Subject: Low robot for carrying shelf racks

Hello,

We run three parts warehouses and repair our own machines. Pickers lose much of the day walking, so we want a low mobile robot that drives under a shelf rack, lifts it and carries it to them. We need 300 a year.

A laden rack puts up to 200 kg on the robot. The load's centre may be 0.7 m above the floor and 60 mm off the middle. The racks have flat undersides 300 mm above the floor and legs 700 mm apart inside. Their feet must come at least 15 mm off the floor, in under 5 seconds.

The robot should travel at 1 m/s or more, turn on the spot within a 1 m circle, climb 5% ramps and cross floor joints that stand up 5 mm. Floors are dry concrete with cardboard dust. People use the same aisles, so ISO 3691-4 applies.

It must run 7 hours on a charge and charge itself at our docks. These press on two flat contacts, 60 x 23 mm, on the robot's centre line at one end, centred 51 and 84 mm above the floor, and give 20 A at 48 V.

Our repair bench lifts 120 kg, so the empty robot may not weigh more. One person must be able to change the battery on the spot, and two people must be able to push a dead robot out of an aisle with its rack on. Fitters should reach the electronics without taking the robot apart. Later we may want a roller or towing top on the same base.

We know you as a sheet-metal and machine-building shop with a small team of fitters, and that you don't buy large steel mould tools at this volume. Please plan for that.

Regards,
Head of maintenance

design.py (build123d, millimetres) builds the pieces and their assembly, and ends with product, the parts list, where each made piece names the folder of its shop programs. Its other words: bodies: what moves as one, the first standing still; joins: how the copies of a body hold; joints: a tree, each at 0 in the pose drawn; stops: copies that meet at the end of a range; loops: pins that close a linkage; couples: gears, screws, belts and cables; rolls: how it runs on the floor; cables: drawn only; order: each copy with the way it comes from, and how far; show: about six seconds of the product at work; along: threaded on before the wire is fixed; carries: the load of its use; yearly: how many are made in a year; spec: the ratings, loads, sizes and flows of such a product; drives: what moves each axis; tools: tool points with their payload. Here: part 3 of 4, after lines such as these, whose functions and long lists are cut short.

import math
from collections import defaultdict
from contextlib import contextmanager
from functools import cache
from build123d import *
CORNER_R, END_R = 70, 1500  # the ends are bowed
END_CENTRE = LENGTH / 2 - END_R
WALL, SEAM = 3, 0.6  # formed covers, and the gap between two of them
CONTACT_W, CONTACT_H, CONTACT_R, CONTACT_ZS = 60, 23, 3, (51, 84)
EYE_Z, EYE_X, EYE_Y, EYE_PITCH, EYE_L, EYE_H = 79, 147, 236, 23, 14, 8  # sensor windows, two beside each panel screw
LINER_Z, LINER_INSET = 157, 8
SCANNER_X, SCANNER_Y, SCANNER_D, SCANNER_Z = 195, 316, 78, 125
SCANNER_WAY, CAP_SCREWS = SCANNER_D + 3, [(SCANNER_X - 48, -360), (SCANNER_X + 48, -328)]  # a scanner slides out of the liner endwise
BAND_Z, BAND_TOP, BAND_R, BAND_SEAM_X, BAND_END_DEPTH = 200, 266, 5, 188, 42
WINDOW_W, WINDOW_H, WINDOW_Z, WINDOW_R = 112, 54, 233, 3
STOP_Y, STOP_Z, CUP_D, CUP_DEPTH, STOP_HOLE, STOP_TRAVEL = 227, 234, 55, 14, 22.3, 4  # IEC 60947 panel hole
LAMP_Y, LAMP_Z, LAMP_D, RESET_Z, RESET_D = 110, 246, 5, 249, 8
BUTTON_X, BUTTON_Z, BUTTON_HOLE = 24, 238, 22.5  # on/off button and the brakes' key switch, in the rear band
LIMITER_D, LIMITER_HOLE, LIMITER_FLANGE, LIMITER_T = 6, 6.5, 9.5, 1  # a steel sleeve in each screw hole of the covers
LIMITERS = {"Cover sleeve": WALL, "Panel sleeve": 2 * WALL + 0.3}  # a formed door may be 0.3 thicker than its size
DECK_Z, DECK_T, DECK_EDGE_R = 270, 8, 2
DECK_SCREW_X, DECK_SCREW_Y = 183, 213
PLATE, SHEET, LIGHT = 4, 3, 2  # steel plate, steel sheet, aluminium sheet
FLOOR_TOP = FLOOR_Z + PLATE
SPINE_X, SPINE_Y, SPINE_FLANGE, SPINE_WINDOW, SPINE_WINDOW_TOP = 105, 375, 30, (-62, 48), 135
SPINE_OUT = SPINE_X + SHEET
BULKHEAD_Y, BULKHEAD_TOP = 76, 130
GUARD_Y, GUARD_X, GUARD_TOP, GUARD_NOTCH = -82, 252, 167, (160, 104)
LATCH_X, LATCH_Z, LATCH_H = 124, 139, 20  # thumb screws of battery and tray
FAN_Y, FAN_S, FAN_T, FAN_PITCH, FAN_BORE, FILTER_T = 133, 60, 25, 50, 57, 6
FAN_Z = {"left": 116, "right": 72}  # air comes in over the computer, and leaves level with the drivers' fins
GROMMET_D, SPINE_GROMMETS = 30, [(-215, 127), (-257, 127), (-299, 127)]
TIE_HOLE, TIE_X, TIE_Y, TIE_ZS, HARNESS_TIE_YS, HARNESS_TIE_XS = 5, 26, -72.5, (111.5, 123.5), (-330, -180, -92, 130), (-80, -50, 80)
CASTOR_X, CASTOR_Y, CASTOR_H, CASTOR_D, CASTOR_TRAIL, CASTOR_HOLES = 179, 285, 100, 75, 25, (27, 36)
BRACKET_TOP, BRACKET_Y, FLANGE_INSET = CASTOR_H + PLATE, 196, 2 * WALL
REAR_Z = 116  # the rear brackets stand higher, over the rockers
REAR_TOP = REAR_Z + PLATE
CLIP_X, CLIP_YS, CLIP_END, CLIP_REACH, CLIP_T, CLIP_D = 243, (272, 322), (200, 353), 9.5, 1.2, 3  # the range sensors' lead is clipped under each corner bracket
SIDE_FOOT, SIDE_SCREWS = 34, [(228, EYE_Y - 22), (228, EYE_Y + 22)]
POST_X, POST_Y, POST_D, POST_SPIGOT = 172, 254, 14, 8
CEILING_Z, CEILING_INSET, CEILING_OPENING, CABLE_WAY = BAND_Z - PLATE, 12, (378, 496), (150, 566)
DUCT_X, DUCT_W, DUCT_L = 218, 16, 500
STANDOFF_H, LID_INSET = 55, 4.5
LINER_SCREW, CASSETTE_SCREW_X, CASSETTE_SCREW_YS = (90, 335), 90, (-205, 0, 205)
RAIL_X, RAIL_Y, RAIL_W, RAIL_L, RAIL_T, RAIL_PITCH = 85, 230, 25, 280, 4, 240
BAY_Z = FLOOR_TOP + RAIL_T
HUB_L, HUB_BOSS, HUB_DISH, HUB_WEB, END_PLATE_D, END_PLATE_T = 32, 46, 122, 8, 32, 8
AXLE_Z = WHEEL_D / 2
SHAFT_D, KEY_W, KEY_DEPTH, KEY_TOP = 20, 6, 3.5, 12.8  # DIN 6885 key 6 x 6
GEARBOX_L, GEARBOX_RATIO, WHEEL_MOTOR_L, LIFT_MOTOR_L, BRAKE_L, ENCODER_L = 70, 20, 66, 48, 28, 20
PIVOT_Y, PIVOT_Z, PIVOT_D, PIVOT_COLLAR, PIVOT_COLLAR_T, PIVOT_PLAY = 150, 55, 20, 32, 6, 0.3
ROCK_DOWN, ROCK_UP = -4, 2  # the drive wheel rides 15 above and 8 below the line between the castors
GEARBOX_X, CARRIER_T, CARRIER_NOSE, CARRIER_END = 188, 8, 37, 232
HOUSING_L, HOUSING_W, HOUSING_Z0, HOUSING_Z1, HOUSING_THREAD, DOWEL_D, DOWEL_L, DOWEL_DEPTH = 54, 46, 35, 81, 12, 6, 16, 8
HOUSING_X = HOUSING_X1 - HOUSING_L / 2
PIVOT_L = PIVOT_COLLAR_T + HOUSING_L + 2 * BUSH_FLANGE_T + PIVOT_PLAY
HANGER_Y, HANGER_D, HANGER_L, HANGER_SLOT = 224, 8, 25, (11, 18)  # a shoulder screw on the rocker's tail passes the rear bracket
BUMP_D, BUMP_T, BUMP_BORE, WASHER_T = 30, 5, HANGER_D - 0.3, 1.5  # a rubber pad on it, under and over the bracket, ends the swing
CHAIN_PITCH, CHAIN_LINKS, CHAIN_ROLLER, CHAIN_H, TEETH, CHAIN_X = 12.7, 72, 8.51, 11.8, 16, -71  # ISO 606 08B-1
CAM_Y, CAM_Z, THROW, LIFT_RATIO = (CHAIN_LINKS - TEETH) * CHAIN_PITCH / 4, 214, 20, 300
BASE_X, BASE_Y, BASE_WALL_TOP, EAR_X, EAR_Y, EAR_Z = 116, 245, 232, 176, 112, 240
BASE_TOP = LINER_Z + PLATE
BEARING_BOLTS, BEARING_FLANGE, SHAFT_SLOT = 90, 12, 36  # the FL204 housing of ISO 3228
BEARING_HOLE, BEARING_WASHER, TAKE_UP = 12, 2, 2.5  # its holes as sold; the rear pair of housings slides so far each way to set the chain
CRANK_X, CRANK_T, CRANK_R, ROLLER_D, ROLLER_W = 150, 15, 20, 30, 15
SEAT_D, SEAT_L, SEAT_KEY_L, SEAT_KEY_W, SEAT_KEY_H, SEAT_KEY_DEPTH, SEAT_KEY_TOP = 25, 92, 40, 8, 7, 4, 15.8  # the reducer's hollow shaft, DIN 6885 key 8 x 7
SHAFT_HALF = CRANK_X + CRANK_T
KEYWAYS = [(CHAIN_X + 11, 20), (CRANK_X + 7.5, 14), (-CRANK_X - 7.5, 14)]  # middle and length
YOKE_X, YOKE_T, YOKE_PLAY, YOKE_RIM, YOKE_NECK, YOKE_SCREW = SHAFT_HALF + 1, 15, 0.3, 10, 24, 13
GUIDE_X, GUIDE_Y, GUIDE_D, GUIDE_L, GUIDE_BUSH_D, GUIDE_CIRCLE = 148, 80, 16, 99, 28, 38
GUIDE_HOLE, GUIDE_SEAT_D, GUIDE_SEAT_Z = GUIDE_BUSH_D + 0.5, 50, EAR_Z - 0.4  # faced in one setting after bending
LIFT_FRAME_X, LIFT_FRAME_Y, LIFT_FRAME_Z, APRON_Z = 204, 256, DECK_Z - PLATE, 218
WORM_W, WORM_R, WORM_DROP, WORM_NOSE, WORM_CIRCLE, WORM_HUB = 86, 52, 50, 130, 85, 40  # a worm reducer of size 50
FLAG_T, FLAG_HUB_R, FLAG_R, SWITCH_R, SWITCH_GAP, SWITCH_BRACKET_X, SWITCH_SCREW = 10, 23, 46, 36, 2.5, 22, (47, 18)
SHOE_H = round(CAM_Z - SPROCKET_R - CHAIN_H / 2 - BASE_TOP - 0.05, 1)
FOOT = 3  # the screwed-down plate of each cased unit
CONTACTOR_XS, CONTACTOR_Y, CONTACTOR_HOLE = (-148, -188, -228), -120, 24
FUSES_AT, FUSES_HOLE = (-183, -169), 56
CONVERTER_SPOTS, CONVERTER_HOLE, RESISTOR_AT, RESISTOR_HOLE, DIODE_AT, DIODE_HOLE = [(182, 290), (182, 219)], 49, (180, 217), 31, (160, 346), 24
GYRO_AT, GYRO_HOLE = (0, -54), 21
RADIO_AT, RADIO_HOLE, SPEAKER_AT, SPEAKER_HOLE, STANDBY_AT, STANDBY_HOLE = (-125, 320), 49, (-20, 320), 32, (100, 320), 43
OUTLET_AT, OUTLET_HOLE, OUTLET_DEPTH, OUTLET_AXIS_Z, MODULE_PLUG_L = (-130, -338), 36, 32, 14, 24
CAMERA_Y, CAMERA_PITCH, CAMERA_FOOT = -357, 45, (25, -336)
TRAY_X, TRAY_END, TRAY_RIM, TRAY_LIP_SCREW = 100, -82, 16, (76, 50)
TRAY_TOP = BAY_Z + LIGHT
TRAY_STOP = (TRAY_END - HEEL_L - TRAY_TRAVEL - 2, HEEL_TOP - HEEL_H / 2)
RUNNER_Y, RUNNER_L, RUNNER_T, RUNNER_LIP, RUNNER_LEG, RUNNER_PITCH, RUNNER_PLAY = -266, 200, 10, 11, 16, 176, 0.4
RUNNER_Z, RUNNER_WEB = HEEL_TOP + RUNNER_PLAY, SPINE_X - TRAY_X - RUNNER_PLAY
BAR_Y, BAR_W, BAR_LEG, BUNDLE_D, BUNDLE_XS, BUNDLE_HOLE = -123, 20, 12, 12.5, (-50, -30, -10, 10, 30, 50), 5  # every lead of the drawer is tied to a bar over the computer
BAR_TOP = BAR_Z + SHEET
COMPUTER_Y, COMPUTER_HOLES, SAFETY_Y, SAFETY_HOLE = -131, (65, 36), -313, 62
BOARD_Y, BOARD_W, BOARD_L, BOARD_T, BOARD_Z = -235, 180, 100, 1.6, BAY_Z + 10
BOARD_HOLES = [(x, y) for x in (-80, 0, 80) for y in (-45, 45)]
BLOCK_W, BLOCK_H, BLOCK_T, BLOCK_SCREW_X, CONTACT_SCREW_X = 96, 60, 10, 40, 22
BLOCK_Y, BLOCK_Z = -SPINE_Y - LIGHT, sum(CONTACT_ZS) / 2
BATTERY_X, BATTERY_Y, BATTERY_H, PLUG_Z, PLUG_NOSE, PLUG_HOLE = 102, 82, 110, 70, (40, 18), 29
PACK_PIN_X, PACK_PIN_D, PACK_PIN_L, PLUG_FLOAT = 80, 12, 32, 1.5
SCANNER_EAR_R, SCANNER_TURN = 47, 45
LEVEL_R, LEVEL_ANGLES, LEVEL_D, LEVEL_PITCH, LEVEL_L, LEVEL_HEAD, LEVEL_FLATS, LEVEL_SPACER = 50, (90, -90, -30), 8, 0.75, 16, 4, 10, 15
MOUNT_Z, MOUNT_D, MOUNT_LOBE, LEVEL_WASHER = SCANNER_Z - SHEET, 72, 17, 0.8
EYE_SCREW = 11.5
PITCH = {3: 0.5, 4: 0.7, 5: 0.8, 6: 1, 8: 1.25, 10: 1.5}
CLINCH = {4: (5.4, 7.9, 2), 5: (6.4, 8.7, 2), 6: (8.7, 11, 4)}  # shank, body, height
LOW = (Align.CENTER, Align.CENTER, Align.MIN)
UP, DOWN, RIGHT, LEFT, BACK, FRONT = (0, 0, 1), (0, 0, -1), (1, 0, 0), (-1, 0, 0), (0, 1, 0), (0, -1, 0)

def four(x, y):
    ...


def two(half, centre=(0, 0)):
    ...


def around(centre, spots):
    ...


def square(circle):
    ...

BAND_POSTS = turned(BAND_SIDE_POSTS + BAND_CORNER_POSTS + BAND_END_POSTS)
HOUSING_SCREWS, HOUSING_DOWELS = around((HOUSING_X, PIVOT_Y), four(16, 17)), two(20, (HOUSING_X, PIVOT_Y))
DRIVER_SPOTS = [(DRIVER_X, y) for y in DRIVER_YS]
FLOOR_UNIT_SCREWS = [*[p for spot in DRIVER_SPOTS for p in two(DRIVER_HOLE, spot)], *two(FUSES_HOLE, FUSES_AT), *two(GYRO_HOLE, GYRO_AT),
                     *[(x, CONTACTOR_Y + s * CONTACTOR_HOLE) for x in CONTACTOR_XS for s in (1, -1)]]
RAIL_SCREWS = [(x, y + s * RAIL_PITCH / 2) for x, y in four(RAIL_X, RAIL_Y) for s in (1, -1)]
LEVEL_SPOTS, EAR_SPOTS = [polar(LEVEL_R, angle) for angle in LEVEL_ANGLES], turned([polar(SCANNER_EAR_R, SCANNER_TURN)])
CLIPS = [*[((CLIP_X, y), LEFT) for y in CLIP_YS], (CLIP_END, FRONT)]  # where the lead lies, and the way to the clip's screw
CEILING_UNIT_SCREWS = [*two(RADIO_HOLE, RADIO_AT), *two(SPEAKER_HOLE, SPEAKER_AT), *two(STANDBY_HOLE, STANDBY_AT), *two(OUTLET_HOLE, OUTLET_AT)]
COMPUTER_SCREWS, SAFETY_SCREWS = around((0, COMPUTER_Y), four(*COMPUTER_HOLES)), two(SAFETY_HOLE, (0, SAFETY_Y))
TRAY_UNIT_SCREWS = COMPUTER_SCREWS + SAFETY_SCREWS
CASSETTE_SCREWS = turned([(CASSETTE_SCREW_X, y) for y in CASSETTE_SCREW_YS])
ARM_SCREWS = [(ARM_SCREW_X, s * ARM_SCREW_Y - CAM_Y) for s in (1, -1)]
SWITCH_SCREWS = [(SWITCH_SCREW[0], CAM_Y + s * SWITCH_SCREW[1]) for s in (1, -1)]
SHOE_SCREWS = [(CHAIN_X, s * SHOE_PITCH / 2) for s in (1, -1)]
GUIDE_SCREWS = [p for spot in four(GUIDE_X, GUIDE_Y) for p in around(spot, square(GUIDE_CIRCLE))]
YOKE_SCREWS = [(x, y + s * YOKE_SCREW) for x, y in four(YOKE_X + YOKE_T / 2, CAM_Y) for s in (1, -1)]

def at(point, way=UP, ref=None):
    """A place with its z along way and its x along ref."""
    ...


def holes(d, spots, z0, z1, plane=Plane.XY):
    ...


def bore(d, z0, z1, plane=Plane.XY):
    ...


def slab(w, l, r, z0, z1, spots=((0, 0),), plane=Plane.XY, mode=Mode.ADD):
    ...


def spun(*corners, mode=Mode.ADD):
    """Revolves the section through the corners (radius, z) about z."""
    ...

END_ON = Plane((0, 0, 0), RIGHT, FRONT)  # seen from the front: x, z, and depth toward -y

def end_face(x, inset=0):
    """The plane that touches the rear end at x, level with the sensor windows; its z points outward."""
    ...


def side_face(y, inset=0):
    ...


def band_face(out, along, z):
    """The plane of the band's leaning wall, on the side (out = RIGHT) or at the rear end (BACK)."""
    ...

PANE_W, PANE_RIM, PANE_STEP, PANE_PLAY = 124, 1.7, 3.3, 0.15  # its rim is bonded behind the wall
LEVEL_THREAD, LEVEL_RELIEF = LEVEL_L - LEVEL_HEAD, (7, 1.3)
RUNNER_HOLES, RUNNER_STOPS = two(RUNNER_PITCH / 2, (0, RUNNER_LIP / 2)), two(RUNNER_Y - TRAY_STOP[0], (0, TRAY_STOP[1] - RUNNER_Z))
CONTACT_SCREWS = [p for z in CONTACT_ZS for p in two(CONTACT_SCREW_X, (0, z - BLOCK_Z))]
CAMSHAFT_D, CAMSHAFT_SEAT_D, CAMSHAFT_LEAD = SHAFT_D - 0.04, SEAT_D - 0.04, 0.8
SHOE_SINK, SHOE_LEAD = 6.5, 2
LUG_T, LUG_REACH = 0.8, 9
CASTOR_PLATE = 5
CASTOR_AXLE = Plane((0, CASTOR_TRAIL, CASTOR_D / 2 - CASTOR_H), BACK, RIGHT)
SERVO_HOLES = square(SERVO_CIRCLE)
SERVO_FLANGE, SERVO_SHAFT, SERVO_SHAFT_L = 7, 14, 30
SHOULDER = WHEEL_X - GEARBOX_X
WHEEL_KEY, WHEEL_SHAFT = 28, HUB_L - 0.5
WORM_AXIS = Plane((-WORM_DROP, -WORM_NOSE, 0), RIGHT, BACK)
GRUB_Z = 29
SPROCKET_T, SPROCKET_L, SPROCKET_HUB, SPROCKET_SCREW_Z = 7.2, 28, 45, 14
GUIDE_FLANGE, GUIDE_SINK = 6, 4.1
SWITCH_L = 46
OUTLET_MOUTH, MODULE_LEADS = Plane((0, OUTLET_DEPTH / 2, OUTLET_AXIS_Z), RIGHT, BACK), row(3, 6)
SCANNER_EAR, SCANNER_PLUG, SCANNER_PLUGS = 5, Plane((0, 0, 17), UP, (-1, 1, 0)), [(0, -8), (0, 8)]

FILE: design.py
def make_fan_filter():  # without the mat behind its grille
    with BuildPart() as grille:
        slab(FAN_S, FAN_S, 4, 0, FILTER_T)
        bore(FAN_BORE - 2, 0, FILTER_T)
        with Locations((0, 0, FILTER_T - 2)):
            with GridLocations(9, 0, 5, 1):
                Box(2, FAN_S - 2, 2, align=LOW)
        holes(3, four(FAN_PITCH / 2, FAN_PITCH / 2), 0, FILTER_T)
    return grille.part


def make_fan_rotor():
    with BuildPart() as rotor:
        spun((2.03, 3.4), (15.5, 3.4), (15.5, FAN_T - 1), (0, FAN_T - 1), (0, 16.1), (4.1, 16.1), (4.1, 13.9), (2.03, 13.9))
        with PolarLocations(20, 7):
            with Locations((0, 0, 13.7)):
                Box(13.5, 1, 20, rotation=(35, 0, 0))
    return rotor.part


# ---------------------------------------------------------------- the pieces
def made(name, material, finish, threads=()):
    return {name: {"folder": name.lower().replace(" ", "_"), "material": material, "finish": finish, **({"threads": threads} if threads else {})}}


def thread(d, start, end, male=False, pitch=None):
    return {"male": male, "d": d, "pitch": pitch or PITCH[d], "from": xyz(start), "to": xyz(end)}


def tapped(d, spots, z0, z1, plane=Plane.XY):
    return [thread(d, plane.from_local_coords((u, v, z0)), plane.from_local_coords((u, v, z1))) for u, v in spots]


def unit(sold_as, material, finish, grams, threads=()):
    return {"bought": sold_as, "material": material, "finish": finish, "grams": grams, **({"threads": threads} if threads else {})}


def xyz(vector):
    return [round(c, 4) + 0.0 for c in Vector(vector)]


STEEL, STRONG_STEEL, SOFT_ALU, ALU, ACETAL = "mild steel S235", "structural steel S355", "aluminium 5052-H32", "aluminium 6061-T6", "acetal (POM)"
WHITE, GREY, BLACK, FRAME_PAINT, ZINC = "#ecebe6 plastic", "#999894 plastic", "black plastic", "black paint", "zinc steel"
CASTOR = "twin-wheel swivel castor 75, polyurethane, sealed races, plate 90 x 70 with four holes of 9, 100 high, 150 kg"
WHEEL_MOTOR = "brushless servo motor, 60 flange, 48 V 400 W, 1.27 N m at 3000 rpm, 24 V spring brake, two-channel safety encoder 2500 lines"
LIFT_MOTOR = "brushless servo motor, 60 flange, 48 V 200 W, 0.64 N m at 3000 rpm, 24 V spring brake, encoder 2500 lines"
GEARBOX = "planetary gearbox 20:1, 60 flange, 50 N m, wheel shaft 20 on two ball bearings with lip seal"
REDUCER = "self-locking worm reducer size 50, 60:1, with planetary stage 5:1, hollow shaft 25, 90 N m"
BEARING = "sealed two-bolt flange ball bearing UCFL204, shaft 20, holes of 12 and 90 apart, locked by set screw"
ROLLER = "sealed needle track roller NATR10-PP, 10 x 30 x 15"
TRIM = "clip-on edge trim, EPDM on a steel core, for sheet to 4, length "
STOP = "emergency stop button 22 mm, 40 mm head, twist release, 3 NC, short body with plugs"
FAN = "axial fan 60 x 60 x 25 with brushless motor, 24 V 2 W, 38 m3/h"
# Screws and set screws in tapped metal go in with medium threadlocker, all but those of the lugs and of the plastic covers.
# The covers' screws and standoffs have a dry nylon patch, and clamp steel sleeves, not the ABS.
SCREWS = {
    "ISO4762": ("Cap screw", ZINC, [(3, 35), (4, 6), (4, 8), (4, 12), (4, 16), (5, 8), (5, 16), (6, 12), (6, 16), (8, 12), (8, 16), (8, 25), (10, 35)]),
    "ISO7380": ("Button screw", "blackened steel", [(3, 8), (3, 10), (4, 8), (4, 10), (4, 12), (5, 16), (6, 12)]),
    "ISO10642": ("Countersunk screw", ZINC, [(3, 8), (5, 12), (8, 20)]),
    "ISO4017": ("Hexagon screw", ZINC, [(4, 20), (4, 35)]),
    "ISO4026": ("Set screw", "blackened steel", [(6, 6)]),
}
PIECES = {
    **{k: v for name in ("Floor plate", "Spine wall", "Left spine wall", "Bulkhead", "Wheel guard", "Pivot saddle", "Converter bracket", "Scanner bracket", "Rear bracket",
                          "Rear scanner bracket", "Side bracket", "Drive carrier", "Castor pad", "Lift base")
       for k, v in made(name, STRONG_STEEL, FRAME_PAINT).items()},
    **{k: v for name in ("Corner post", "Rear post", "Ceiling plate", "Lift frame", "Scanner cap") for k, v in made(name, STEEL, FRAME_PAINT).items()},
    **{k: v for name in ("Torque arm", "Switch bracket", "Switch flag", "Wheel end plate") for k, v in made(name, STEEL, ZINC).items()},
    **made("Scanner mount", STEEL, ZINC, [thread(LEVEL_D, (x, y, 0), (x, y, SHEET), False, LEVEL_PITCH) for x, y in LEVEL_SPOTS]),
    **made("Levelling screw", "brass C360", "brass", [thread(LEVEL_D, (0, 0, 0), (0, 0, LEVEL_THREAD - LEVEL_RELIEF[1]), True, LEVEL_PITCH)]),
    **{k: v for name in ("Camshaft", "Crank", "Yoke", "Wheel hub") for k, v in made(name, "steel C45", "blackened steel").items()},
    **made("Guide post", "hardened shaft steel", "steel"), **made("Roller pin", "alloy steel 42CrMo4", "steel"), **made("Pivot pin", "stainless steel 304", "steel"),
    **made("Pivot housing", ALU, "aluminium"),
    **{k: v for name in ("Electronics tray", "Contact plate", "Camera bracket", "Band lid", "Tie bar") for k, v in made(name, SOFT_ALU, "aluminium").items()},
    **{k: v for name in ("Bay rail", "Drawer guide", "Chain shoe", "Contact block") for k, v in made(name, ACETAL, BLACK).items()},
    **{k: v for name in ("Front door", "Rear door", "Side panel", "Panel boss", "Band side", "Band corner", "Band front", "Band rear", "Button cup")
       for k, v in made(name, "ABS", WHITE).items()},
    **{k: v for name in ("Front skirt", "Rear skirt", "Side skirt") for k, v in made(name, "ABS", GREY).items()},
    **made("Slot liner", "ABS", "#4a4a4c plastic"), **made("Window", "PC", "#6b6a67 plastic"), **made("Deck", ALU, "#3a3a3e paint"),
    **made("Pad", "rubber NBR", "#2a2c30 rubber"), **made("Bump pad", "rubber NBR", "black rubber"), **made("Wheel tread", "TPU", "#3c3d40 plastic"),
    **made("Charging contact", "copper", "nickel"), **made("Control board", "FR4", "green plastic"),
    **{f"{kind} M{d}x{length}": {"bought": f"{standard} M{d}x{length}", "finish": finish} for standard, (kind, finish, sizes) in SCREWS.items() for d, length in sizes},
    **{f"Clinch nut M{d}": {"bought": f"CLINCH M{d}"} for d in CLINCH},
    "Board standoff": {"bought": "STANDOFF M3x10"}, "Bearing nut": {"bought": "ISO7040 M10"}, "Switch nut": {"bought": "ISO4035 M12x1"},
    "Reset nut": {"bought": "ISO4035 M8x0.75"}, "Levelling nut": {"bought": "ISO4035 M8x0.75"}, "Lamp nut": {"bought": "ISO4035 M5x0.5"},
    "Castor nut": {"bought": "ISO7040 M8"}, "Lug washer": {"bought": "DIN137 M5"}, "Bearing washer": {"bought": "ISO7089 M10"},
    "Levelling washer": {"bought": "ISO7089 M4"},
    "Hanger": unit("shoulder screw 8 x 25, M6, ISO 7379, 12.9", "steel", "blackened steel", 17, [thread(6, (0, 0, 0), (0, 0, -11), True)]),
    "Scanner spacer": unit("aluminium round spacer M4 x 15, plain, outside 8", "aluminium", "aluminium", 1.5),
    "Cable clip": unit("nylon P-clip 3 mm, 10 wide, M4, black", "pa6", BLACK, 0.5),
    "Castor stud": unit("self-clinching stud M8 x 20, heavy head", "steel", ZINC, 8.5, [thread(8, (0, 0, -PLATE - 1), (0, 0, -20), True)]),
    **{f"Edge trim {length}": unit(TRIM + str(length), "rubber", "black rubber", round(0.04 * length, 1)) for length in (16, 40, 84, 120)},
    **{name: unit("nylon ratchet strap, 3.6 wide, 180 N, closed and cut off", "pa6", BLACK, 0.4) for name in ("Cable tie", "Bundle tie")},
    "Weld nut": unit("square weld nut DIN 928 M8", "steel", FRAME_PAINT, 6, tapped(8, [(0, 0)], 0, 6.5)),
    "Thumb screw": unit("knurled thumb screw M5 x 10, low, head 20 x 4, with locking patch", "steel", ZINC, 10.8, [thread(5, (0, 0, 0), (0, 0, -10), True)]),
    "Band standoff": unit("hexagon standoff M4 x 55, male 8 and female", "steel", ZINC, 17,
                          [thread(4, (0, 0, 0), (0, 0, -8), True), *tapped(4, [(0, 0)], STANDOFF_H, STANDOFF_H - 10)]),
    "Rocker washer": unit("large washer M8, 30 x 1.5", "steel", ZINC, 7.7), "Guide washer": unit("large or penny washer M6, 25 x 1.5, zinc steel", "steel", ZINC, 5.4),
    **{f"Key {length}": unit(f"parallel key DIN6885 A 6 x 6 x {length}, steel C45", "steel", "steel", round(0.27 * length, 1)) for length in (14, 20, WHEEL_KEY)},
    "Key 40": unit("parallel key DIN6885 A 8 x 7 x 40, steel C45", "steel", "steel", 17),
    **{name: unit(f"flanged compression limiter for M4, sleeve 6 x {length:g}, flange 9.5 x 1", "steel", "blackened steel", round(0.45 + 0.11 * length, 1)) for name, length in LIMITERS.items()},
    "Dowel": unit("hardened dowel with pulling thread ISO 8735 6 x 16", "steel", "steel", 3),
    "Pack pin": unit("tapered locating pin 12 x 32, female M6", "steel", ZINC, 21, tapped(6, [(0, 0)], 0, 12)),
    "Cable duct": unit("slotted wiring duct 16 x 16 x 500, self-adhesive", "pvc", "grey plastic", 40),
    "Grommet": unit("rubber grommet 30 x 24, panel 3", "rubber", "black rubber", 4),
    "Lug": unit("right-angle ring terminal M5, 6 mm2", "copper", "tin", 3),
    "Castor plate": unit(CASTOR, "steel", ZINC, 400), "Castor fork": unit(CASTOR, "steel", ZINC, 400),
    "Castor wheel": unit(CASTOR, "TPU", "#55585c plastic", 120),
    "Wheel motor stator": unit(WHEEL_MOTOR, "steel", "black paint", 900), "Wheel motor rotor": unit(WHEEL_MOTOR, "steel", "steel", 380),
    "Wheel motor brake": unit(WHEEL_MOTOR, "steel", "black paint", 380), "Wheel motor encoder": unit(WHEEL_MOTOR, "pa6", BLACK, 80),
    "Lift motor stator": unit(LIFT_MOTOR, "steel", "black paint", 620), "Lift motor rotor": unit(LIFT_MOTOR, "steel", "steel", 280),
    "Lift motor brake": unit(LIFT_MOTOR, "steel", "black paint", 380), "Lift motor encoder": unit(LIFT_MOTOR, "pa6", BLACK, 80),
    "Gearbox housing": unit(GEARBOX, "steel", "steel", 850, tapped(5, SERVO_HOLES, 0, -12) + tapped(5, SERVO_HOLES, -GEARBOX_L, 12 - GEARBOX_L)),
    "Gearbox output": unit(GEARBOX, "steel", "steel", 290, tapped(8, [(0, 0)], SHOULDER + WHEEL_SHAFT, SHOULDER + WHEEL_SHAFT - 18)),
    "Gearbox input": unit(GEARBOX, "steel", "steel", 100),
    "Bush": unit("flanged sintered bronze bush 20 x 26 x 20, flange 32 x 3", "sintered bronze", "bronze", 35),
    "Reducer housing": unit(REDUCER, "aluminium", "#8d9298 paint", 2500,
                            tapped(8, square(WORM_CIRCLE), WORM_W / 2, WORM_W / 2 - 12) + tapped(5, SERVO_HOLES, 0, 12, WORM_AXIS)),
    "Worm wheel": unit(REDUCER, "bronze", "bronze", 1250), "Worm": unit(REDUCER, "steel", "steel", 420),
    "Bearing housing": unit(BEARING, "cast iron", "#2f5d8a paint", 388),
    "Bearing inner ring": unit(BEARING, "steel", "steel", 72, tapped(6, [(0, GRUB_Z)], 14.1, SHAFT_D / 2, Plane.YZ)),
    "Sprocket": unit("sprocket 08B-1, 16 teeth, bore 20, keyway 6 under a tooth gap", "steel", "blackened steel", 360, tapped(6, [(0, SPROCKET_SCREW_Z)], SPROCKET_HUB / 2, KEY_TOP, Plane.YZ)),
    "Chain": unit("roller chain 08B-1, simplex, 72 pitches", "steel", "steel", 630),
    "Roller inner ring": unit(ROLLER, "steel", "steel", 17), "Roller": unit(ROLLER, "steel", "steel", 47),
    "Ball bush": unit("flanged self-aligning linear ball bushing 16 x 28 x 37, sealed, tilts 0.5 degrees", "steel", "steel", 120),
    "Proximity switch": unit("inductive proximity switch M12 x 1, 24 V, PNP, 4 mm", "brass", "nickel", 25, [thread(12, (0, 0, 0.5), (0, 0, SWITCH_L - 6), True, 1)]),
    "Servo driver": unit("servo driver 48 V, 15 A, 30 A peak, CANopen, two torque-off inputs, encoder output, brake chopper", "aluminium", "#30343a paint", 380),
    "Contactor": unit("sealed DC contactor 48 V 50 A, coil 24 V 3 W, with mirror contact and precharge", "pa6", BLACK, 140),
    "Charge contactor": unit("sealed DC contactor 48 V 50 A, coil 24 V 3 W, with mirror contact", "pa6", BLACK, 140),
    "Blocking diode": unit("Schottky diode module 100 V 60 A, insulated base", "pa6", BLACK, 35),
    "Fuse block": unit("fuse and distribution block 58 V: 40 A main, 3 x 20 A, 2 x 7.5 A, and a 25 A charging fuse apart from the bus", "pa6", BLACK, 190),
    "Converter 24 V": unit("DC converter 48 V to 24 V, 150 W", "aluminium", "aluminium", 260), "Converter 12 V": unit("DC converter 48 V to 12 V, 100 W", "aluminium", "aluminium", 240),

    "Braking resistor": unit("aluminium-clad braking resistor 5 ohm, 50 W", "aluminium", "#b8923a paint", 70),
    "Inertial sensor": unit("inertial sensor, 6 axes, USB 5 V", "aluminium", "#b02a22 paint", 35),
    "Computer": unit("fanless industrial computer 12 V 25 W, 4 Ethernet, USB, CAN", "aluminium", "#30343a paint", 750),
    "Safety controller": unit("two-channel safety controller 24 V 6 W, speed monitor for 2 encoders, 24 inputs, 8 safe outputs, Ethernet", "pa6", "#e2b912 plastic", 300),
    "Radio": unit("industrial WLAN client 12 V 4 W, two antennas", "aluminium", "#30343a paint", 210),
    "Speaker": unit("speaker with amplifier, USB 5 V 2 W", "abs", BLACK, 70),
    "Module outlet": unit("top-module socket M20, 12 poles: 24 V 2 A, CAN, 2 position inputs and stop loop", "pa6", BLACK, 70,
                          [thread(20, OUTLET_MOUTH.origin, OUTLET_MOUTH.from_local_coords((0, 0, -12)), False, 1)]),
    "Module plug": unit("keyed round plug, 12 poles, coupling screw M20 x 1", "pa6", BLACK, 25, [thread(20, (0, 0, 0), (0, 0, -10), True, 1)]),
    "Safety edge": unit("pressure-sensitive safety edge ISO 13856-2, 9 x 7, trips at 20 N and 1 mm, 8k2, self-adhesive, made up as a ring of 2.4 m", "rubber", "black rubber", 120),
    "Standby battery": unit("standby battery NiMH 24 V 0.8 Ah, with trickle charger and fuse", "abs", BLACK, 290),
    "Battery": unit("lithium iron phosphate battery 48 V 24 Ah, with protection board, separate charging port, remote on/off input, thermistors, fuse and isolator for both ports", "steel", "#2b3f66 paint", 11500),
    "Battery plug": unit("blind-mate battery plug, 3 x 75 A and 6 signal pins, nose floating 1.5 each way in its flange", "pa6", BLACK, 70, tapped(4, two(PLUG_HOLE, (0, PLUG_Z)), 0, 6, END_ON.offset(-BULKHEAD_Y))),
    "Scanner": unit("safety laser scanner 270 degrees, protective field to 3 m, 24 V 4 W, 8 switched field sets, measured distances by Ethernet", "pc", BLACK, 450),
    "Camera": unit("depth camera 90 x 26 x 32, USB 5 V 3 W", "aluminium", "#202124 paint", 90, tapped(3, two(CAMERA_PITCH / 2), 0, 7)),
    "Range sensor": unit("infrared range sensor 24 V 0.3 W, bus in and out", "abs", BLACK, 16, tapped(3, [(EYE_SCREW, 0)], -PLATE, -PLATE - 7)),
    "Stop body": unit(STOP, "pa6", BLACK, 30, [thread(22, (0, 0, -0.5), (0, 0, -14), True, 1.5)]), "Stop head": unit(STOP, "pa6", "#d2321f plastic", 14),
    "Stop nut": unit("panel nut M22 x 1.5", "pa6", "grey plastic", 4, [thread(22, (0, 0, 0), (0, 0, 6), False, 1.5)]),
    "Reset button": unit("panel push button 8 mm, 1 NO, 24 V", "stainless steel", "#77777a paint", 5, [thread(8, (0, 0, 0), (0, 0, -12), True, 0.75)]),
    "Power button": unit("lit latching push button 22 mm, 1 NO, 60 V", "stainless steel", "steel", 30, [thread(22, (0, 0, -0.5), (0, 0, -14), True, 1.5)]),
    "Release key switch": unit("key switch 22 mm, spring return, key free at rest only, 2 NO and 1 NC, 24 V 3 A", "zinc", BLACK, 55, [thread(22, (0, 0, -WALL), (0, 0, -14), True, 1.5)]),
    **{name: unit(f"fan grille 60 x 60 x 6 with {mat}four brass inserts M3", "abs", BLACK, grams, tapped(3, four(FAN_PITCH / 2, FAN_PITCH / 2), 0, FILTER_T))
       for name, mat, grams in (("Fan filter", "filter mat and ", 12), ("Fan grille", "", 10))},
    "Lamp": unit("LED signal lamp 5 mm, 24 V 10 mA", "pc", "#55565a plastic", 1.5, [thread(5, (0, 0, 0), (0, 0, -10), True, 0.5)]),
    "Fan frame": unit(FAN, "pbt", BLACK, 38), "Fan rotor": unit(FAN, "pbt", BLACK, 26),
}

# ---------------------------------------------------------------- where each copy sits, in the order of assembly
PLACES, BODIES = defaultdict(list), defaultdict(list, frame=[])
BENCHES, GROUPS, JOINS, JOINTS, STOPS, COUPLES, DRIVES, WHEELS = [[]], [], [], [], [], [], [], []
HERE, HALF = Pos(), Rot(0, 0, 180)
SIDES = {"right": HERE, "left": HALF}  # the left side is the right one turned half round


def fit(piece, *places, body="frame"):
    names = [f"{piece}-{len(PLACES[piece]) + k + 1}" for k in range(len(places))]
    PLACES[piece] += places
    BODIES[body] += names
    return names


def put(names, way, travel):
    BENCHES[-1].append({"put": names, "from": xyz(way), "travel": travel})


def axis(place):
    return Plane(place).z_dir


def outward(side):
    return Plane(side).x_dir


def mount(piece, *places, way=None, travel=40, body="frame", join=None):
    """Fits copies, which come from way or along their own z. join is (copy, kind)."""
    names, ways = fit(piece, *places, body=body), defaultdict(list)
    for name, place in zip(names, places):
        ways[tuple(xyz(way or axis(place)))].append(name)
    for direction, together in ways.items():
        put(together, direction, travel)
    JOINS.extend([name, *join] for name in names if join)
    return names


def spots_on(place, spots, z=0, way=UP):
    return [place * at((u, v, z), way) for u, v in spots]


def screws(size, place, spots, z=0, way=UP, body="frame"):
    """Screws whose heads bear at z on the place's spots."""
    return mount(size, *spots_on(place, spots, z, way), travel=int(size.split("x")[-1]) + 2, body=body)


@contextmanager
def group(name, way=UP, travel=100):
    """What is built on a bench of its own, and then goes in as one."""
    BENCHES.append([])
    yield
    GROUPS.append({"group": name, "steps": BENCHES.pop()})
    put(["@" + name], way, travel)


def joint(name, kind, on, place, travel=None, **more):
    JOINTS.append({"name": name, "type": kind, "on": on, "moves": name, "at": xyz(place.position), "axis": xyz(axis(place)), **({"range": travel} if travel else {}), **more})


def servo(kind, length, place, rotor_body, body):
    """A motor on the flange at place; gives its stator and rotor."""
    parts = [*fit(kind + " stator", place, body=body), *fit(kind + " rotor", place, body=rotor_body),
             *fit(kind + " brake", place * Pos(0, 0, -length), body=body), *fit(kind + " encoder", place * Pos(0, 0, -length - BRAKE_L), body=body)]
    put(parts, -axis(place), 40)
    screws("Cap screw M5x16", place, SERVO_HOLES, -SERVO_FLANGE, DOWN, body)
    joint(rotor_body, "hinge", body, place)
    return parts[:2]


def mirrored(face):
    flip = lambda v: (-v.X, v.Y, v.Z)
    return at(flip(face.origin), flip(face.z_dir), flip(face.x_dir))


def about(y, side):
    """For a piece that is drawn on the right and is symmetric about y."""
    return Pos(0, y) * side * Pos(0, -y)


def sleeved(size, sleeve, *places):
    """A cover's screws, each through its steel sleeve."""
    mount(sleeve, *places, travel=10)
    return mount(size, *[place * Pos(0, 0, LIMITER_T) for place in places], travel=14)


SPINES = {1: "Spine wall", -1: "Left spine wall"}


def welded_frame():
    floor, = mount("Floor plate", HERE)
    bulkheads = mount("Bulkhead", HERE, HALF, join=(floor, "weld"))
    for (s, wall), side, front, rear in zip(SPINES.items(), SIDES.values(), ("Scanner bracket", "Converter bracket"), ("Rear bracket", "Rear scanner bracket")):
        out = outward(side)
        spine, = mount(wall, HERE, way=out, travel=150, join=(floor, "weld"))
        JOINS.extend([bulkhead, spine, "weld"] for bulkhead in bulkheads)
        for piece, place in (("Pivot saddle", about(PIVOT_Y, side)), ("Wheel guard", Pos(0, GUARD_Y - SHEET / 2) * side), (front, HALF), (rear, HERE)):
            JOINS.append([*mount(piece, place, way=out, travel=150, join=(spine, "weld")), floor, "weld"])
        JOINS.append([f"{rear}-1", f"Pivot saddle-{len(PLACES['Pivot saddle'])}", "weld"])
        mount("Corner post", Pos(s * POST_X, -POST_Y, BRACKET_TOP), join=(f"{front}-1", "weld"))
        mount("Rear post", Pos(s * POST_X, POST_Y, REAR_TOP), join=(f"{rear}-1", "weld"))
        mount("Castor stud", *spots_on(HERE, around((s * CASTOR_X, -CASTOR_Y), four(*CASTOR_HOLES)), BRACKET_TOP), travel=22, join=(f"{front}-1", "press"))
        for d, spots in ((6, [(CASSETTE_SCREW_X, y) for y in CASSETTE_SCREW_YS]), (4, [(LINER_SCREW[0], t * LINER_SCREW[1]) for t in (1, -1)])):
            mount(f"Clinch nut M{d}", *spots_on(side, spots, LINER_Z - SHEET, DOWN), travel=10, join=(spine, "press"))
        mount("Clinch nut M5", *[side * at((LATCH_X, t * (SPINE_Y - SHEET), LATCH_Z), (0, -t, 0)) for t in (1, -1)], travel=8, join=(spine, "press"))


def castor(s, y, body):
    """On the frame's studs at the front, and screwed to a rocker at the rear."""
    name, place = f"castor {len(PLACES['Castor plate']) + 1}", Pos(s * CASTOR_X, y, CASTOR_H)
    parts = [*fit("Castor plate", place, body=body), *fit("Castor fork", place, body=name)]
    joint(name, "hinge", body, place)
    for letter, flip in (("a", HERE), ("b", Rot(180, 0, 0))):
        axle = place * CASTOR_AXLE.location
        parts += fit("Castor wheel", axle * flip * Pos(0, 0, 6), body=f"{name} wheel {letter}")
        joint(f"{name} wheel {letter}", "hinge", name, axle)
        WHEELS.append([f"{name} wheel {letter}", parts[-1]])
    put(parts, DOWN, 100)
    for u in (1, -1):  # from below, past the wheels
        spots = [place * at((u * CASTOR_HOLES[0], v * CASTOR_HOLES[1], -CASTOR_PLATE), DOWN, BACK) for v in (1, -1)]
        BENCHES[-1].append({"put": fit("Castor nut" if body == "frame" else "Cap screw M8x12", *spots, body=body), "path": [[0, 0, -12.2], [u * 12, 0, 0], [0, 0, -80]]})


GEARBOX_PLACE = at((GEARBOX_X, 0, AXLE_Z), RIGHT, UP)
WHEEL_MOTOR_PLACE = GEARBOX_PLACE * Pos(0, 0, -GEARBOX_L)


def drive_module(name, side):
    rocker, wheel, rotor, axle = f"{name} suspension", f"{name} wheel", f"{name} rotor", side * GEARBOX_PLACE
    s, here, hub_place = round(axis(axle).X), about(PIVOT_Y, side), axle * Pos(0, 0, SHOULDER)
    pivot = here * at((GEARBOX_X, PIVOT_Y, PIVOT_Z), RIGHT)
    joint(rocker, "hinge", "frame", at((s * HOUSING_X, PIVOT_Y, PIVOT_Z), RIGHT), [ROCK_DOWN, ROCK_UP], holds_by="load")
    joint(wheel, "hinge", rocker, at(hub_place.position, RIGHT))
    bracket, hanger = "Rear bracket-1" if s > 0 else "Rear scanner bracket-1", Pos(s * CASTOR_X, HANGER_Y, CASTOR_H + CARRIER_T)
    with group(f"{name} drive unit", axis(axle), 260):
        with group(f"{name} rocker"):
            carrier, = mount("Drive carrier", at((s * (GEARBOX_X + CARRIER_T / 2) - CARRIER_T / 2, 0, 0), RIGHT, BACK), body=rocker)
            mount("Pivot pin", pivot, way=-axis(pivot), body=rocker, join=(carrier, "weld"))
            pad, = mount("Castor pad", Pos(s * CASTOR_X, CASTOR_Y, CASTOR_H), body=rocker, join=(carrier, "weld"))
        bump, = mount("Bump pad", hanger, travel=10, body=rocker, join=(pad, "glue"))
        with group(f"{name} pivot", -axis(pivot), 70):
            housing, = mount("Pivot housing", here)
            mount("Bush", *[here * at((HOUSING_X + t * HOUSING_L / 2, PIVOT_Y, PIVOT_Z), (t, 0, 0)) for t in (1, -1)], join=(housing, "press"))
        mount("Rocker washer", pivot * at((0, 0, -PIVOT_L), DOWN), body=rocker)
        screws("Cap screw M8x16", pivot, [(0, 0)], -PIVOT_L - WASHER_T, DOWN, rocker)
        gears = [*fit("Gearbox housing", axle, body=rocker), *fit("Gearbox output", axle, body=wheel), *fit("Gearbox input", axle, body=rotor)]
        put(gears, -axis(axle), 110)
        screws("Button screw M5x16", axle, SERVO_HOLES, CARRIER_T, body=rocker)
        motor = servo("Wheel motor", WHEEL_MOTOR_L, side * WHEEL_MOTOR_PLACE, rotor, rocker)
        mount(f"Key {WHEEL_KEY}", hub_place * at((SHAFT_D / 2 - KEY_DEPTH, 0, HUB_L / 2), RIGHT, UP), body=wheel)
        hub, tread = *fit("Wheel hub", hub_place, body=wheel), *fit("Wheel tread", hub_place, body=wheel)
        JOINS.append([tread, hub, "overmould"])
        with group(f"{name} wheel", axis(axle), 40):
            put([hub], axis(axle), 50)
            put([tread], axis(axle), 50)  # it is moulded on the hub, not slid on
        mount("Wheel end plate", hub_place * Pos(0, 0, HUB_L), body=wheel)
        screws("Cap screw M8x25", hub_place, [(0, 0)], HUB_L + END_PLATE_T, body=wheel)
    mount("Dowel", *spots_on(here, HOUSING_DOWELS, HOUSING_Z1 - DOWEL_DEPTH), travel=20, join=(housing, "press"))
    screws("Cap screw M6x16", here, HOUSING_SCREWS, HOUSING_Z1 + PLATE)
    with group(f"{name} hanger", UP, 40):
        screw, = mount("Hanger", hanger, body=rocker)
        mount("Rocker washer", hanger * at((0, 0, HANGER_L), DOWN), body=rocker)
        rebound, = mount("Bump pad", hanger * at((0, 0, HANGER_L - WASHER_T), DOWN), body=rocker, join=(screw, "press"))
    castor(s, CASTOR_Y, rocker)
    with group(f"{name} side bracket", axis(axle), 50):
        mount("Side bracket", about(EYE_Y, side))
        range_sensor(side * SIDE_EYES[s < 0])
    screws("Cap screw M5x8", about(EYE_Y, side), SIDE_SCREWS, REAR_TOP + PLATE)
    STOPS.extend([{"joint": rocker, "at": ROCK_DOWN, "between": [rebound, bracket]}, {"joint": rocker, "at": ROCK_UP, "between": [bump, bracket]}])
    COUPLES.append({"follows": rotor, "drive": wheel, "ratio": GEARBOX_RATIO * s, "between": [gears[2], gears[1]], "unit": True})
    DRIVES.append({"joint": wheel, "by": motor, "rated": 23, "peak": 46, "speed": 900, "brake": True})
    WHEELS.append([wheel, tread])


SCANNER_SPOT = Pos(SCANNER_X, -SCANNER_Y)
SIDE_EYES = [side_face(EYE_Y).location, HALF * mirrored(side_face(EYE_Y))]
END_EYES = [end_face(EYE_X).location, mirrored(end_face(EYE_X))]


def range_sensor(face):
    eye = face * Pos(0, 0, -FLANGE_INSET)
    mount("Range sensor", eye, way=-axis(eye), travel=12)
    screws("Button screw M3x10", eye, [(EYE_SCREW, 0)])


def edge_trims():
    """On the edges that cables cross: each spine wall's window and each wheel guard's notch."""
    (front, rear), (notch_x, notch_z), y = SPINE_WINDOW, GUARD_NOTCH, GUARD_Y - SHEET / 2
    for k, (s, wall) in enumerate(SPINES.items(), 1):
        x = s * (SPINE_X + SHEET / 2)
        mount("Edge trim 84", at((x, (front + rear) / 2, SPINE_WINDOW_TOP), DOWN, RIGHT), travel=7, join=(f"{wall}-1", "clamp"))
        mount("Edge trim 40", *[at((x, v, SPINE_WINDOW_TOP - 30), (0, -v, 0), RIGHT) for v in SPINE_WINDOW], travel=7, join=(f"{wall}-1", "clamp"))
        mount("Edge trim 40", at((s * (notch_x - 26), y, notch_z), UP, BACK), at((s * notch_x, y, notch_z + 25), (-s, 0, 0), BACK), travel=7, join=(f"Wheel guard-{k}", "clamp"))


def cable_clips():
    """Three under each corner bracket hold the range sensors' lead up and away from the castor."""
    clips = [at((u * x, v * y, CASTOR_H if v < 0 else REAR_Z), DOWN, (u * way[0], v * way[1], 0)) for u, v in four(1, 1) for (x, y), way in CLIPS]
    mount("Cable clip", *clips, travel=10)
    mount("Cap screw M4x6", *[clip * Pos(CLIP_REACH, 0, 2 * CLIP_T) for clip in clips], travel=8)


def scanner(name, side, bracket_top, spacer):
    place, foot = side * SCANNER_SPOT, bracket_top + spacer
    if spacer:
        mount("Scanner spacer", *spots_on(place, LEVEL_SPOTS, bracket_top))
    with group(f"{name} scanner mount"):
        mount("Scanner mount", place * Pos(0, 0, MOUNT_Z))
        for k, spot in enumerate(LEVEL_SPOTS):
            with group(f"{name} levelling screw {k + 1}", UP, 20):
                mount("Levelling screw", place * Pos(*spot, foot))
                mount("Levelling nut", place * Pos(*spot, SCANNER_Z), way=DOWN)
    mount("Levelling washer", *spots_on(place, LEVEL_SPOTS, foot + LEVEL_L), travel=10)
    screws(f"Hexagon screw M4x{spacer + LEVEL_L + PLATE}", place, LEVEL_SPOTS, foot + LEVEL_L + LEVEL_WASHER)
    mount("Scanner", place * Pos(0, 0, SCANNER_Z) * Rot(0, 0, SCANNER_TURN), travel=80)
    screws("Cap screw M5x8", place, EAR_SPOTS, SCANNER_Z + SCANNER_EAR)


def loop_ties():
    for place, wall in ((Pos(0, TIE_Y), "Spine wall-1"), (Pos(TIE_X, -BULKHEAD_Y - SPINE_OUT) * Rot(0, 0, 90), "Bulkhead-2")):
        tie = fit("Cable tie", place)
        BENCHES[-1].append({"put": tie, "in_place": "tied"})
        JOINS.append([*tie, wall, "linked"])


def chassis_electrics():
    for way in (FRONT, BACK):
        mount("Bay rail", *spots_on(HERE, two(RAIL_X, (0, way[1] * RAIL_Y)), FLOOR_TOP), way=way, travel=300)
    mount("Countersunk screw M3x8", *spots_on(HERE, RAIL_SCREWS, BAY_Z), travel=140)
    for s in (1, -1):
        guide = at((s * SPINE_X, RUNNER_Y, RUNNER_Z), (-s, 0, 0), (0, -s, 0))
        mount("Drawer guide", guide, travel=20)
        screws("Cap screw M4x12", guide, RUNNER_HOLES, -SHEET, DOWN)
    BENCHES[-1].append({"put": fit("Battery plug", HERE), "path": [[0, -22, 0], [0, 0, 110]]})
    screws("Button screw M4x8", END_ON.location, two(PLUG_HOLE, (0, PLUG_Z)), -BULKHEAD_Y - SHEET, DOWN)
    mount("Pack pin", *spots_on(END_ON.location, two(PACK_PIN_X, (0, PLUG_Z)), -BULKHEAD_Y - SHEET, DOWN))
    BENCHES[-1].append({"put": fit("Button screw M6x12", *spots_on(END_ON.location, two(PACK_PIN_X, (0, PLUG_Z)), -BULKHEAD_Y)), "path": [[0, -14, 0], [0, 0, 70]]})
    contactors = [(x, CONTACTOR_Y) for x in CONTACTOR_XS]
    for piece, spots in (("Servo driver", DRIVER_SPOTS), ("Contactor", contactors[:2]), ("Charge contactor", contactors[2:]), ("Fuse block", [FUSES_AT]), ("Inertial sensor", [GYRO_AT])):
        mount(piece, *spots_on(HERE, spots, FLOOR_TOP), travel=140)
    screws("Cap screw M4x8", HERE, FLOOR_UNIT_SCREWS, FLOOR_TOP + FOOT)
    for piece, s, (x, y), hole in (("Converter 24 V", -1, CONVERTER_SPOTS[0], CONVERTER_HOLE), ("Converter 12 V", -1, CONVERTER_SPOTS[1], CONVERTER_HOLE),
                                   ("Blocking diode", -1, DIODE_AT, DIODE_HOLE), ("Braking resistor", 1, RESISTOR_AT, RESISTOR_HOLE)):
        mount(piece, Pos(s * x, -y, BRACKET_TOP), travel=100)
        screws("Cap screw M4x8", HERE, two(hole, (s * x, -y)), BRACKET_TOP + FOOT)
    for s, (name, side) in zip((1, -1), SIDES.items()):  # both fans blow toward +x: the left one into the electronics bay, and the right one out of it, over the drivers
        wall = at((s * SPINE_OUT, -FAN_Y, FAN_Z[name]), (s, 0, 0), UP)
        fan = at((s * (SPINE_OUT + FAN_T / 2) + FAN_T / 2, -FAN_Y, FAN_Z[name]), LEFT, UP)
        parts = [*fit("Fan frame", fan), *fit("Fan rotor", fan, body=f"{name} fan")]
        put(parts, UP, 120)
        mount("Fan grille" if s > 0 else "Fan filter", wall * Pos(0, 0, FAN_T), way=UP, travel=120)
        mount("Cap screw M3x35", *spots_on(wall, four(FAN_PITCH / 2, FAN_PITCH / 2), -SHEET, DOWN), travel=72)
        joint(f"{name} fan", "hinge", "frame", fan)
        DRIVES.append({"joint": f"{name} fan", "by": parts, "rated": 0.002, "peak": 0.003, "speed": 27000})
        mount("Grommet", *[at((s * SPINE_OUT, y, z), (s, 0, 0)) for y, z in SPINE_GROMMETS], travel=10)
        for face in [SIDE_EYES[s > 0], *END_EYES]:
            range_sensor(side * face)
    scanner("front", HERE, BRACKET_TOP, LEVEL_SPACER)
    scanner("rear", HALF, REAR_TOP, 0)


CUP_PLACE, RESET_PLACE, LAMP_PLACE = [band_face(RIGHT, y, z).location for y, z in ((-STOP_Y, STOP_Z), (0, RESET_Z), (-LAMP_Y, LAMP_Z))]
STOP_PLACE, CAMERA_PLACE = CUP_PLACE * Pos(0, 0, 1 - CUP_DEPTH), at((0, CAMERA_Y, WINDOW_Z), FRONT, RIGHT)
BUTTON_PLACES = {name: Pos(0, END_CENTRE) * Rot(0, 0, s * math.degrees(BUTTON_X / END_R)) * Pos(0, -END_CENTRE) * band_face(BACK, 0, BUTTON_Z).location
                 for name, s in (("Power button", 1), ("Release key switch", -1))}
MODULE_PLUG_PLACE = Pos(*OUTLET_AT, BAND_Z) * OUTLET_MOUTH.location
PANE_DEPTH = END_R - math.sqrt((END_R - WALL) ** 2 - (PANE_W / 2) ** 2)


def upper_body():
    mount("Slot liner", HERE, travel=60)
    sleeved("Button screw M4x10", "Cover sleeve", *spots_on(HERE, four(*LINER_SCREW), LINER_Z + WALL))
    for side in SIDES.values():
        mount("Scanner cap", side, way=-Plane(side).y_dir, travel=80)
        sleeved("Button screw M4x8", "Cover sleeve", *spots_on(side, CAP_SCREWS, LINER_Z + WALL))
    with group("ceiling", UP, 40):
        ceiling, = mount("Ceiling plate", HERE)
        x, y, z = CABLE_WAY[0] / 2, CABLE_WAY[1] / 2, CEILING_Z + PLATE / 2
        mount("Edge trim 120", *[side * at((0, y, z), FRONT, UP) for side in SIDES.values()], travel=7, join=(ceiling, "clamp"))
        mount("Edge trim 16", *[at((u, v, z), (-u, 0, 0), UP) for u, v in four(x, y - 21)], travel=7, join=(ceiling, "clamp"))
    screws("Button screw M6x12", HERE, four(POST_X, POST_Y), BAND_Z)
    for piece, spot in (("Radio", RADIO_AT), ("Speaker", SPEAKER_AT), ("Standby battery", STANDBY_AT), ("Module outlet", OUTLET_AT)):
        mount(piece, Pos(*spot, BAND_Z))
    screws("Cap screw M4x8", HERE, CEILING_UNIT_SCREWS, BAND_Z + FOOT)
    for name, side in SIDES.items():
        with group(f"{name} band", outward(side), 100):
            wall, = mount("Band side", side)
            mount("Cable duct", side * Pos(DUCT_X, 0, BAND_Z + WALL), join=(wall, "glue"))  # keeps the leads off the deck's apron
            mount("Band corner", side, way=DOWN, join=(f"Cable duct-{len(PLACES['Cable duct'])}", "glue"))
            mount("Button cup", side * CUP_PLACE, join=(wall, "glue"))
            body, head = *fit("Stop body", side * STOP_PLACE), *fit("Stop head", side * STOP_PLACE, body=f"{name} stop")
            put([body, head], axis(side * STOP_PLACE), 60)
            mount("Stop nut", side * STOP_PLACE * at((0, 0, -WALL), DOWN))
            joint(f"{name} stop", "slide", "frame", side * STOP_PLACE * Rot(180, 0, 0), [0, STOP_TRAVEL], holds_by=[head, body])
            for piece, nut, place in (("Reset button", "Reset nut", RESET_PLACE), ("Lamp", "Lamp nut", LAMP_PLACE)):
                mount(piece, side * place, travel=20)
                mount(nut, side * place * at((0, 0, -WALL), DOWN), travel=20)
    with group("front band", FRONT, 50):
        wall, = mount("Band front", HALF)
        pane = HALF * band_face(BACK, 0, WINDOW_Z).location * Pos(0, 0, -PANE_DEPTH)
        mount("Window", pane, way=-axis(pane), join=(wall, "glue"))
    with group("rear band", BACK, 50):
        mount("Band rear", HERE)
        for piece, place in BUTTON_PLACES.items():
            mount(piece, place)
            mount("Stop nut", place * at((0, 0, -WALL - 0.07), DOWN))  # its rim bears on the bowed wall
    mount("Cover sleeve", *spots_on(HERE, BAND_POSTS, BAND_Z + WALL), travel=70)
    mount("Band standoff", *spots_on(HERE, BAND_POSTS, BAND_Z + WALL + LIMITER_T), travel=70)
    with group("camera", UP, 70):
        mount("Camera bracket", HERE)
        mount("Camera", CAMERA_PLACE)
        screws("Button screw M3x8", CAMERA_PLACE, two(CAMERA_PITCH / 2), -LIGHT, DOWN)
    screws("Cap screw M4x6", HERE, two(CAMERA_FOOT[0], (0, CAMERA_FOOT[1])), BAND_Z + LIGHT)


def on_shaft(x, y, way=RIGHT):
    """A place on a camshaft, with its x toward the keyway."""
    return at((x, y, CAM_Z), way, UP)


def keyed(length, x, y, body):
    mount(f"Key {length}", Pos(x, y, CAM_Z + SHAFT_D / 2 - KEY_DEPTH), travel=20, body=body)


def grub(x, y, seat, body):
    """A set screw whose tip bears seat above the shaft's axis."""
    mount("Set screw M6x6", Pos(x, y, CAM_Z + seat + 6), travel=14, body=body)


KEY_BACK, SEAT_KEY_Z = SHAFT_D / 2 - KEY_DEPTH + KEY_W, SEAT_D / 2 - SEAT_KEY_DEPTH
REDUCER_PLACE = on_shaft(0, -CAM_Y)
LIFT_MOTOR_PLACE = REDUCER_PLACE * WORM_AXIS.location
SWITCH_PLACES = [at((FLAG_T / 2 + SWITCH_GAP, CAM_Y + s * SWITCH_R, CAM_Z), RIGHT) for s in (-1, 1)]
SHAFTS = {"lift": -CAM_Y, "rear camshaft": CAM_Y}


def camshaft(name, y):
    with group(name, UP, 100):
        mount("Camshaft", Pos(0, y, CAM_Z), body=name)
        mount("Key 40", Pos(0, y, CAM_Z + SEAT_KEY_Z), travel=20, body=name)
        if name == "lift":
            gears = [*fit("Reducer housing", REDUCER_PLACE), *fit("Worm wheel", REDUCER_PLACE, body=name), *fit("Worm", LIFT_MOTOR_PLACE, body="lift rotor")]
            put(gears, RIGHT, 210)
            motor = servo("Lift motor", LIFT_MOTOR_L, LIFT_MOTOR_PLACE, "lift rotor", "frame")
            mount("Torque arm", HERE, way=RIGHT, travel=130)
            screws("Cap screw M8x12", REDUCER_PLACE, square(WORM_CIRCLE), WORM_W / 2 + PLATE)
            COUPLES.append({"follows": "lift rotor", "drive": name, "ratio": LIFT_RATIO, "between": [gears[2], gears[1]], "unit": True})
            DRIVES.append({"joint": name, "by": motor, "rated": 75, "peak": 90, "speed": 60, "brake": True})
        else:
            mount("Switch flag", on_shaft(-FLAG_T / 2, y), travel=175, body=name)
            grub(0, y, SEAT_KEY_Z + SEAT_KEY_H, name)
        keyed(20, KEYWAYS[0][0], y, name)
        mount("Sprocket", on_shaft(CHAIN_X, y), way=LEFT, travel=130, body=name)
        grub(CHAIN_X + SPROCKET_SCREW_Z, y, KEY_BACK, name)
    for s in (1, -1):
        out, wall, bolts = (s, 0, 0), at((s * BASE_X, y, CAM_Z), (s, 0, 0), BACK), two(BEARING_BOLTS / 2)
        put([*fit("Bearing housing", wall), *fit("Bearing inner ring", on_shaft(s * BASE_X, y, out), body=name)], out, 60)
        mount("Bearing washer", *spots_on(wall, bolts, BEARING_FLANGE), travel=10)
        screws("Cap screw M10x35", wall, bolts, BEARING_FLANGE + BEARING_WASHER)
        mount("Bearing washer", *spots_on(wall, bolts, -PLATE, DOWN), travel=18)
        mount("Bearing nut", *spots_on(wall, bolts, -PLATE - BEARING_WASHER, DOWN), travel=17)
        grub(s * (BASE_X + GRUB_Z), y, CAMSHAFT_D / 2, name)
        keyed(14, s * KEYWAYS[1][0], y, name)
        roller, pin = f"roller {len(PLACES['Roller']) + 1}", at((s * SHAFT_HALF, y, CAM_Z - THROW), out)
        with group(f"crank of {roller}", out, 20):
            crank, = mount("Crank", on_shaft(s * CRANK_X, y, out), body=name)
            put([*fit("Roller inner ring", pin, body=name), *fit("Roller", pin, body=roller)], out, 20)
            mount("Roller pin", pin * Pos(0, 0, ROLLER_W), body=name, join=(crank, "press"))
        grub(s * KEYWAYS[1][0], y, KEY_BACK, name)
        joint(roller, "hinge", name, pin)


def lift_cassette():
    joint("lift", "hinge", "frame", on_shaft(0, -CAM_Y), [0, 180])
    joint("rear camshaft", "hinge", "frame", on_shaft(0, CAM_Y))
    joint("deck", "slide", "frame", Pos(0, 0, DECK_Z), [0, 2 * THROW])
    with group("lift cassette", UP, 130):
        base, = mount("Lift base", HERE)
        mount("Clinch nut M6", *spots_on(HERE, ARM_SCREWS, LINER_Z, DOWN), travel=10, join=(base, "press"))
        mount("Chain shoe", Pos(CHAIN_X, 0, BASE_TOP))
        screws("Cap screw M4x12", HERE, SHOE_SCREWS, BASE_TOP + SHOE_H - SHOE_SINK)
        mount("Ball bush", *spots_on(HERE, four(GUIDE_X, GUIDE_Y), GUIDE_SEAT_Z))
        screws("Cap screw M4x6", HERE, GUIDE_SCREWS, GUIDE_SEAT_Z + GUIDE_FLANGE - GUIDE_SINK)
        with group("switches", UP, 90):
            mount("Switch bracket", HERE)
            mount("Proximity switch", *SWITCH_PLACES, travel=25)
            for x, way in ((SWITCH_BRACKET_X, LEFT), (SWITCH_BRACKET_X + PLATE, RIGHT)):
                mount("Switch nut", *[at((x, CAM_Y + s * SWITCH_R, CAM_Z), way, UP) for s in (-1, 1)], travel=30)
        screws("Cap screw M4x8", HERE, SWITCH_SCREWS, BASE_TOP + PLATE)
        for name, y in SHAFTS.items():
            camshaft(name, y)
        screws("Cap screw M6x12", HERE, ARM_SCREWS, BASE_TOP + PLATE)
        # The chain is closed with its connecting link, and the rear shaft drawn back in its slots until the upper run gives 5.
        # Both shafts lie on gauge blocks, level with the ball bushes' seats, while the housings' bolts are tightened to 45 N m.
        BENCHES[-1].append({"put": fit("Chain", at((CHAIN_X, 0, CAM_Z), RIGHT, BACK)), "in_place": "wound"})
        COUPLES.append({"follows": "rear camshaft", "drive": "lift", "between": ["Sprocket-2", "Sprocket-1"], "belt": "Chain-1"})
        mount("Yoke", *[side * at((YOKE_X, y, CAM_Z - THROW), RIGHT, BACK) for side in SIDES.values() for y in SHAFTS.values()], travel=20, body="deck")
        with group("lift frame", UP, 100):
            frame, = mount("Lift frame", HERE, body="deck")
            mount("Weld nut", *spots_on(HERE, four(DECK_SCREW_X, DECK_SCREW_Y), LIFT_FRAME_Z, DOWN), body="deck", join=(frame, "weld"))
            mount("Guide post", *spots_on(HERE, four(GUIDE_X, GUIDE_Y), LIFT_FRAME_Z - GUIDE_L), way=DOWN, body="deck")
            screws("Countersunk screw M5x12", HERE, four(GUIDE_X, GUIDE_Y), DECK_Z, body="deck")
        screws("Countersunk screw M5x12", HERE, YOKE_SCREWS, DECK_Z, body="deck")
        mount("Guide washer", *spots_on(HERE, four(GUIDE_X, GUIDE_Y), LIFT_FRAME_Z - GUIDE_L, DOWN), body="deck")
        screws("Button screw M6x12", HERE, four(GUIDE_X, GUIDE_Y), LIFT_FRAME_Z - GUIDE_L - 1.5, DOWN, "deck")
    screws("Cap screw M6x12", HERE, CASSETTE_SCREWS, BASE_TOP)
    BENCHES[-1].append({"put": fit("Module plug", MODULE_PLUG_PLACE), "path": [[0, 11, 0], [0, 0, 70]]})


BLOCK_PLACE = at((0, BLOCK_Y, BLOCK_Z), FRONT, RIGHT)
LUG_PLACES = [at((0, BLOCK_Y - BLOCK_T, z), BACK, LEFT) for z in CONTACT_ZS]
LIP_SCREWS = two(TRAY_LIP_SCREW[0], (0, TRAY_LIP_SCREW[1] - BLOCK_Z))

def drawers():
    with group("electronics drawer", FRONT, 310):
        tray, = mount("Electronics tray", HERE)
        mount("Clinch nut M4", *spots_on(HERE, TRAY_UNIT_SCREWS, BAY_Z, DOWN), *spots_on(BLOCK_PLACE, LIP_SCREWS, -2 * LIGHT, DOWN), travel=10, join=(tray, "press"))
        mount("Board standoff", *spots_on(Pos(0, BOARD_Y), BOARD_HOLES, BAY_Z), way=DOWN, travel=12, join=(tray, "press"))
        mount("Control board", Pos(0, BOARD_Y, BOARD_Z))
        screws("Button screw M3x8", Pos(0, BOARD_Y), BOARD_HOLES, BOARD_Z + BOARD_T)
        mount("Computer", Pos(0, COMPUTER_Y, TRAY_TOP))
        mount("Safety controller", Pos(0, SAFETY_Y, TRAY_TOP))
        screws("Cap screw M4x8", HERE, SAFETY_SCREWS, TRAY_TOP + FOOT)
        mount("Band standoff", *spots_on(HERE, COMPUTER_SCREWS, TRAY_TOP + FOOT))
        bar, = mount("Tie bar", HERE)
        screws("Button screw M4x8", HERE, COMPUTER_SCREWS, BAR_TOP)
        ties = fit("Bundle tie", *[Pos(x, BAR_Y, BAR_TOP) for x in BUNDLE_XS])
        BENCHES[-1].append({"put": ties, "in_place": "tied"})
        JOINS.extend([tie, bar, "linked"] for tie in ties)
        with group("drawer front", FRONT, 20):
            plate, = mount("Contact plate", HERE)
            mount("Clinch nut M4", *spots_on(BLOCK_PLACE, two(BLOCK_SCREW_X), -LIGHT, DOWN), travel=10, join=(plate, "press"))
            with group("contacts", FRONT, 20):
                mount("Contact block", BLOCK_PLACE)
                mount("Charging contact", *[at((0, BLOCK_Y - BLOCK_T, z), FRONT, RIGHT) for z in CONTACT_ZS])
                screws("Cap screw M5x16", BLOCK_PLACE, CONTACT_SCREWS, 0, DOWN)
                mount("Lug", *LUG_PLACES)
                mount("Lug washer", *[lug * Pos(0, 0, LUG_T) for lug in LUG_PLACES])
                mount("Cap screw M5x8", *[lug * Pos(0, 0, LUG_T + 0.5) for lug in LUG_PLACES], travel=20)
            screws("Cap screw M4x16", BLOCK_PLACE, two(BLOCK_SCREW_X), BLOCK_T)
        screws("Button screw M4x8", BLOCK_PLACE, LIP_SCREWS)
    mount("Cap screw M4x12", *[at((s * SPINE_OUT, *TRAY_STOP), (s, 0, 0)) for s in (1, -1)], travel=14)  # the drawer's stops
    mount("Battery", HERE, way=BACK, travel=310)
    mount("Thumb screw", *[side * at((x, SPINE_Y + LIGHT, LATCH_Z), BACK) for side in SIDES.values() for x in (LATCH_X, -LATCH_X)], travel=12)


def panel(name, piece, skirt, side, faces, out):
    with group(name, out, 80):
        cover, = mount(piece, side)
        mount("Panel boss", *[side * face * at((0, 0, -WALL), DOWN) for face in faces], join=(cover, "glue"))
        if skirt:
            mount(skirt, side, way=DOWN, join=(cover, "glue"))
    sleeved("Button screw M4x12", "Panel sleeve", *[side * face * Pos(0, 0, LIMITERS["Panel sleeve"] - FLANGE_INSET) for face in faces])
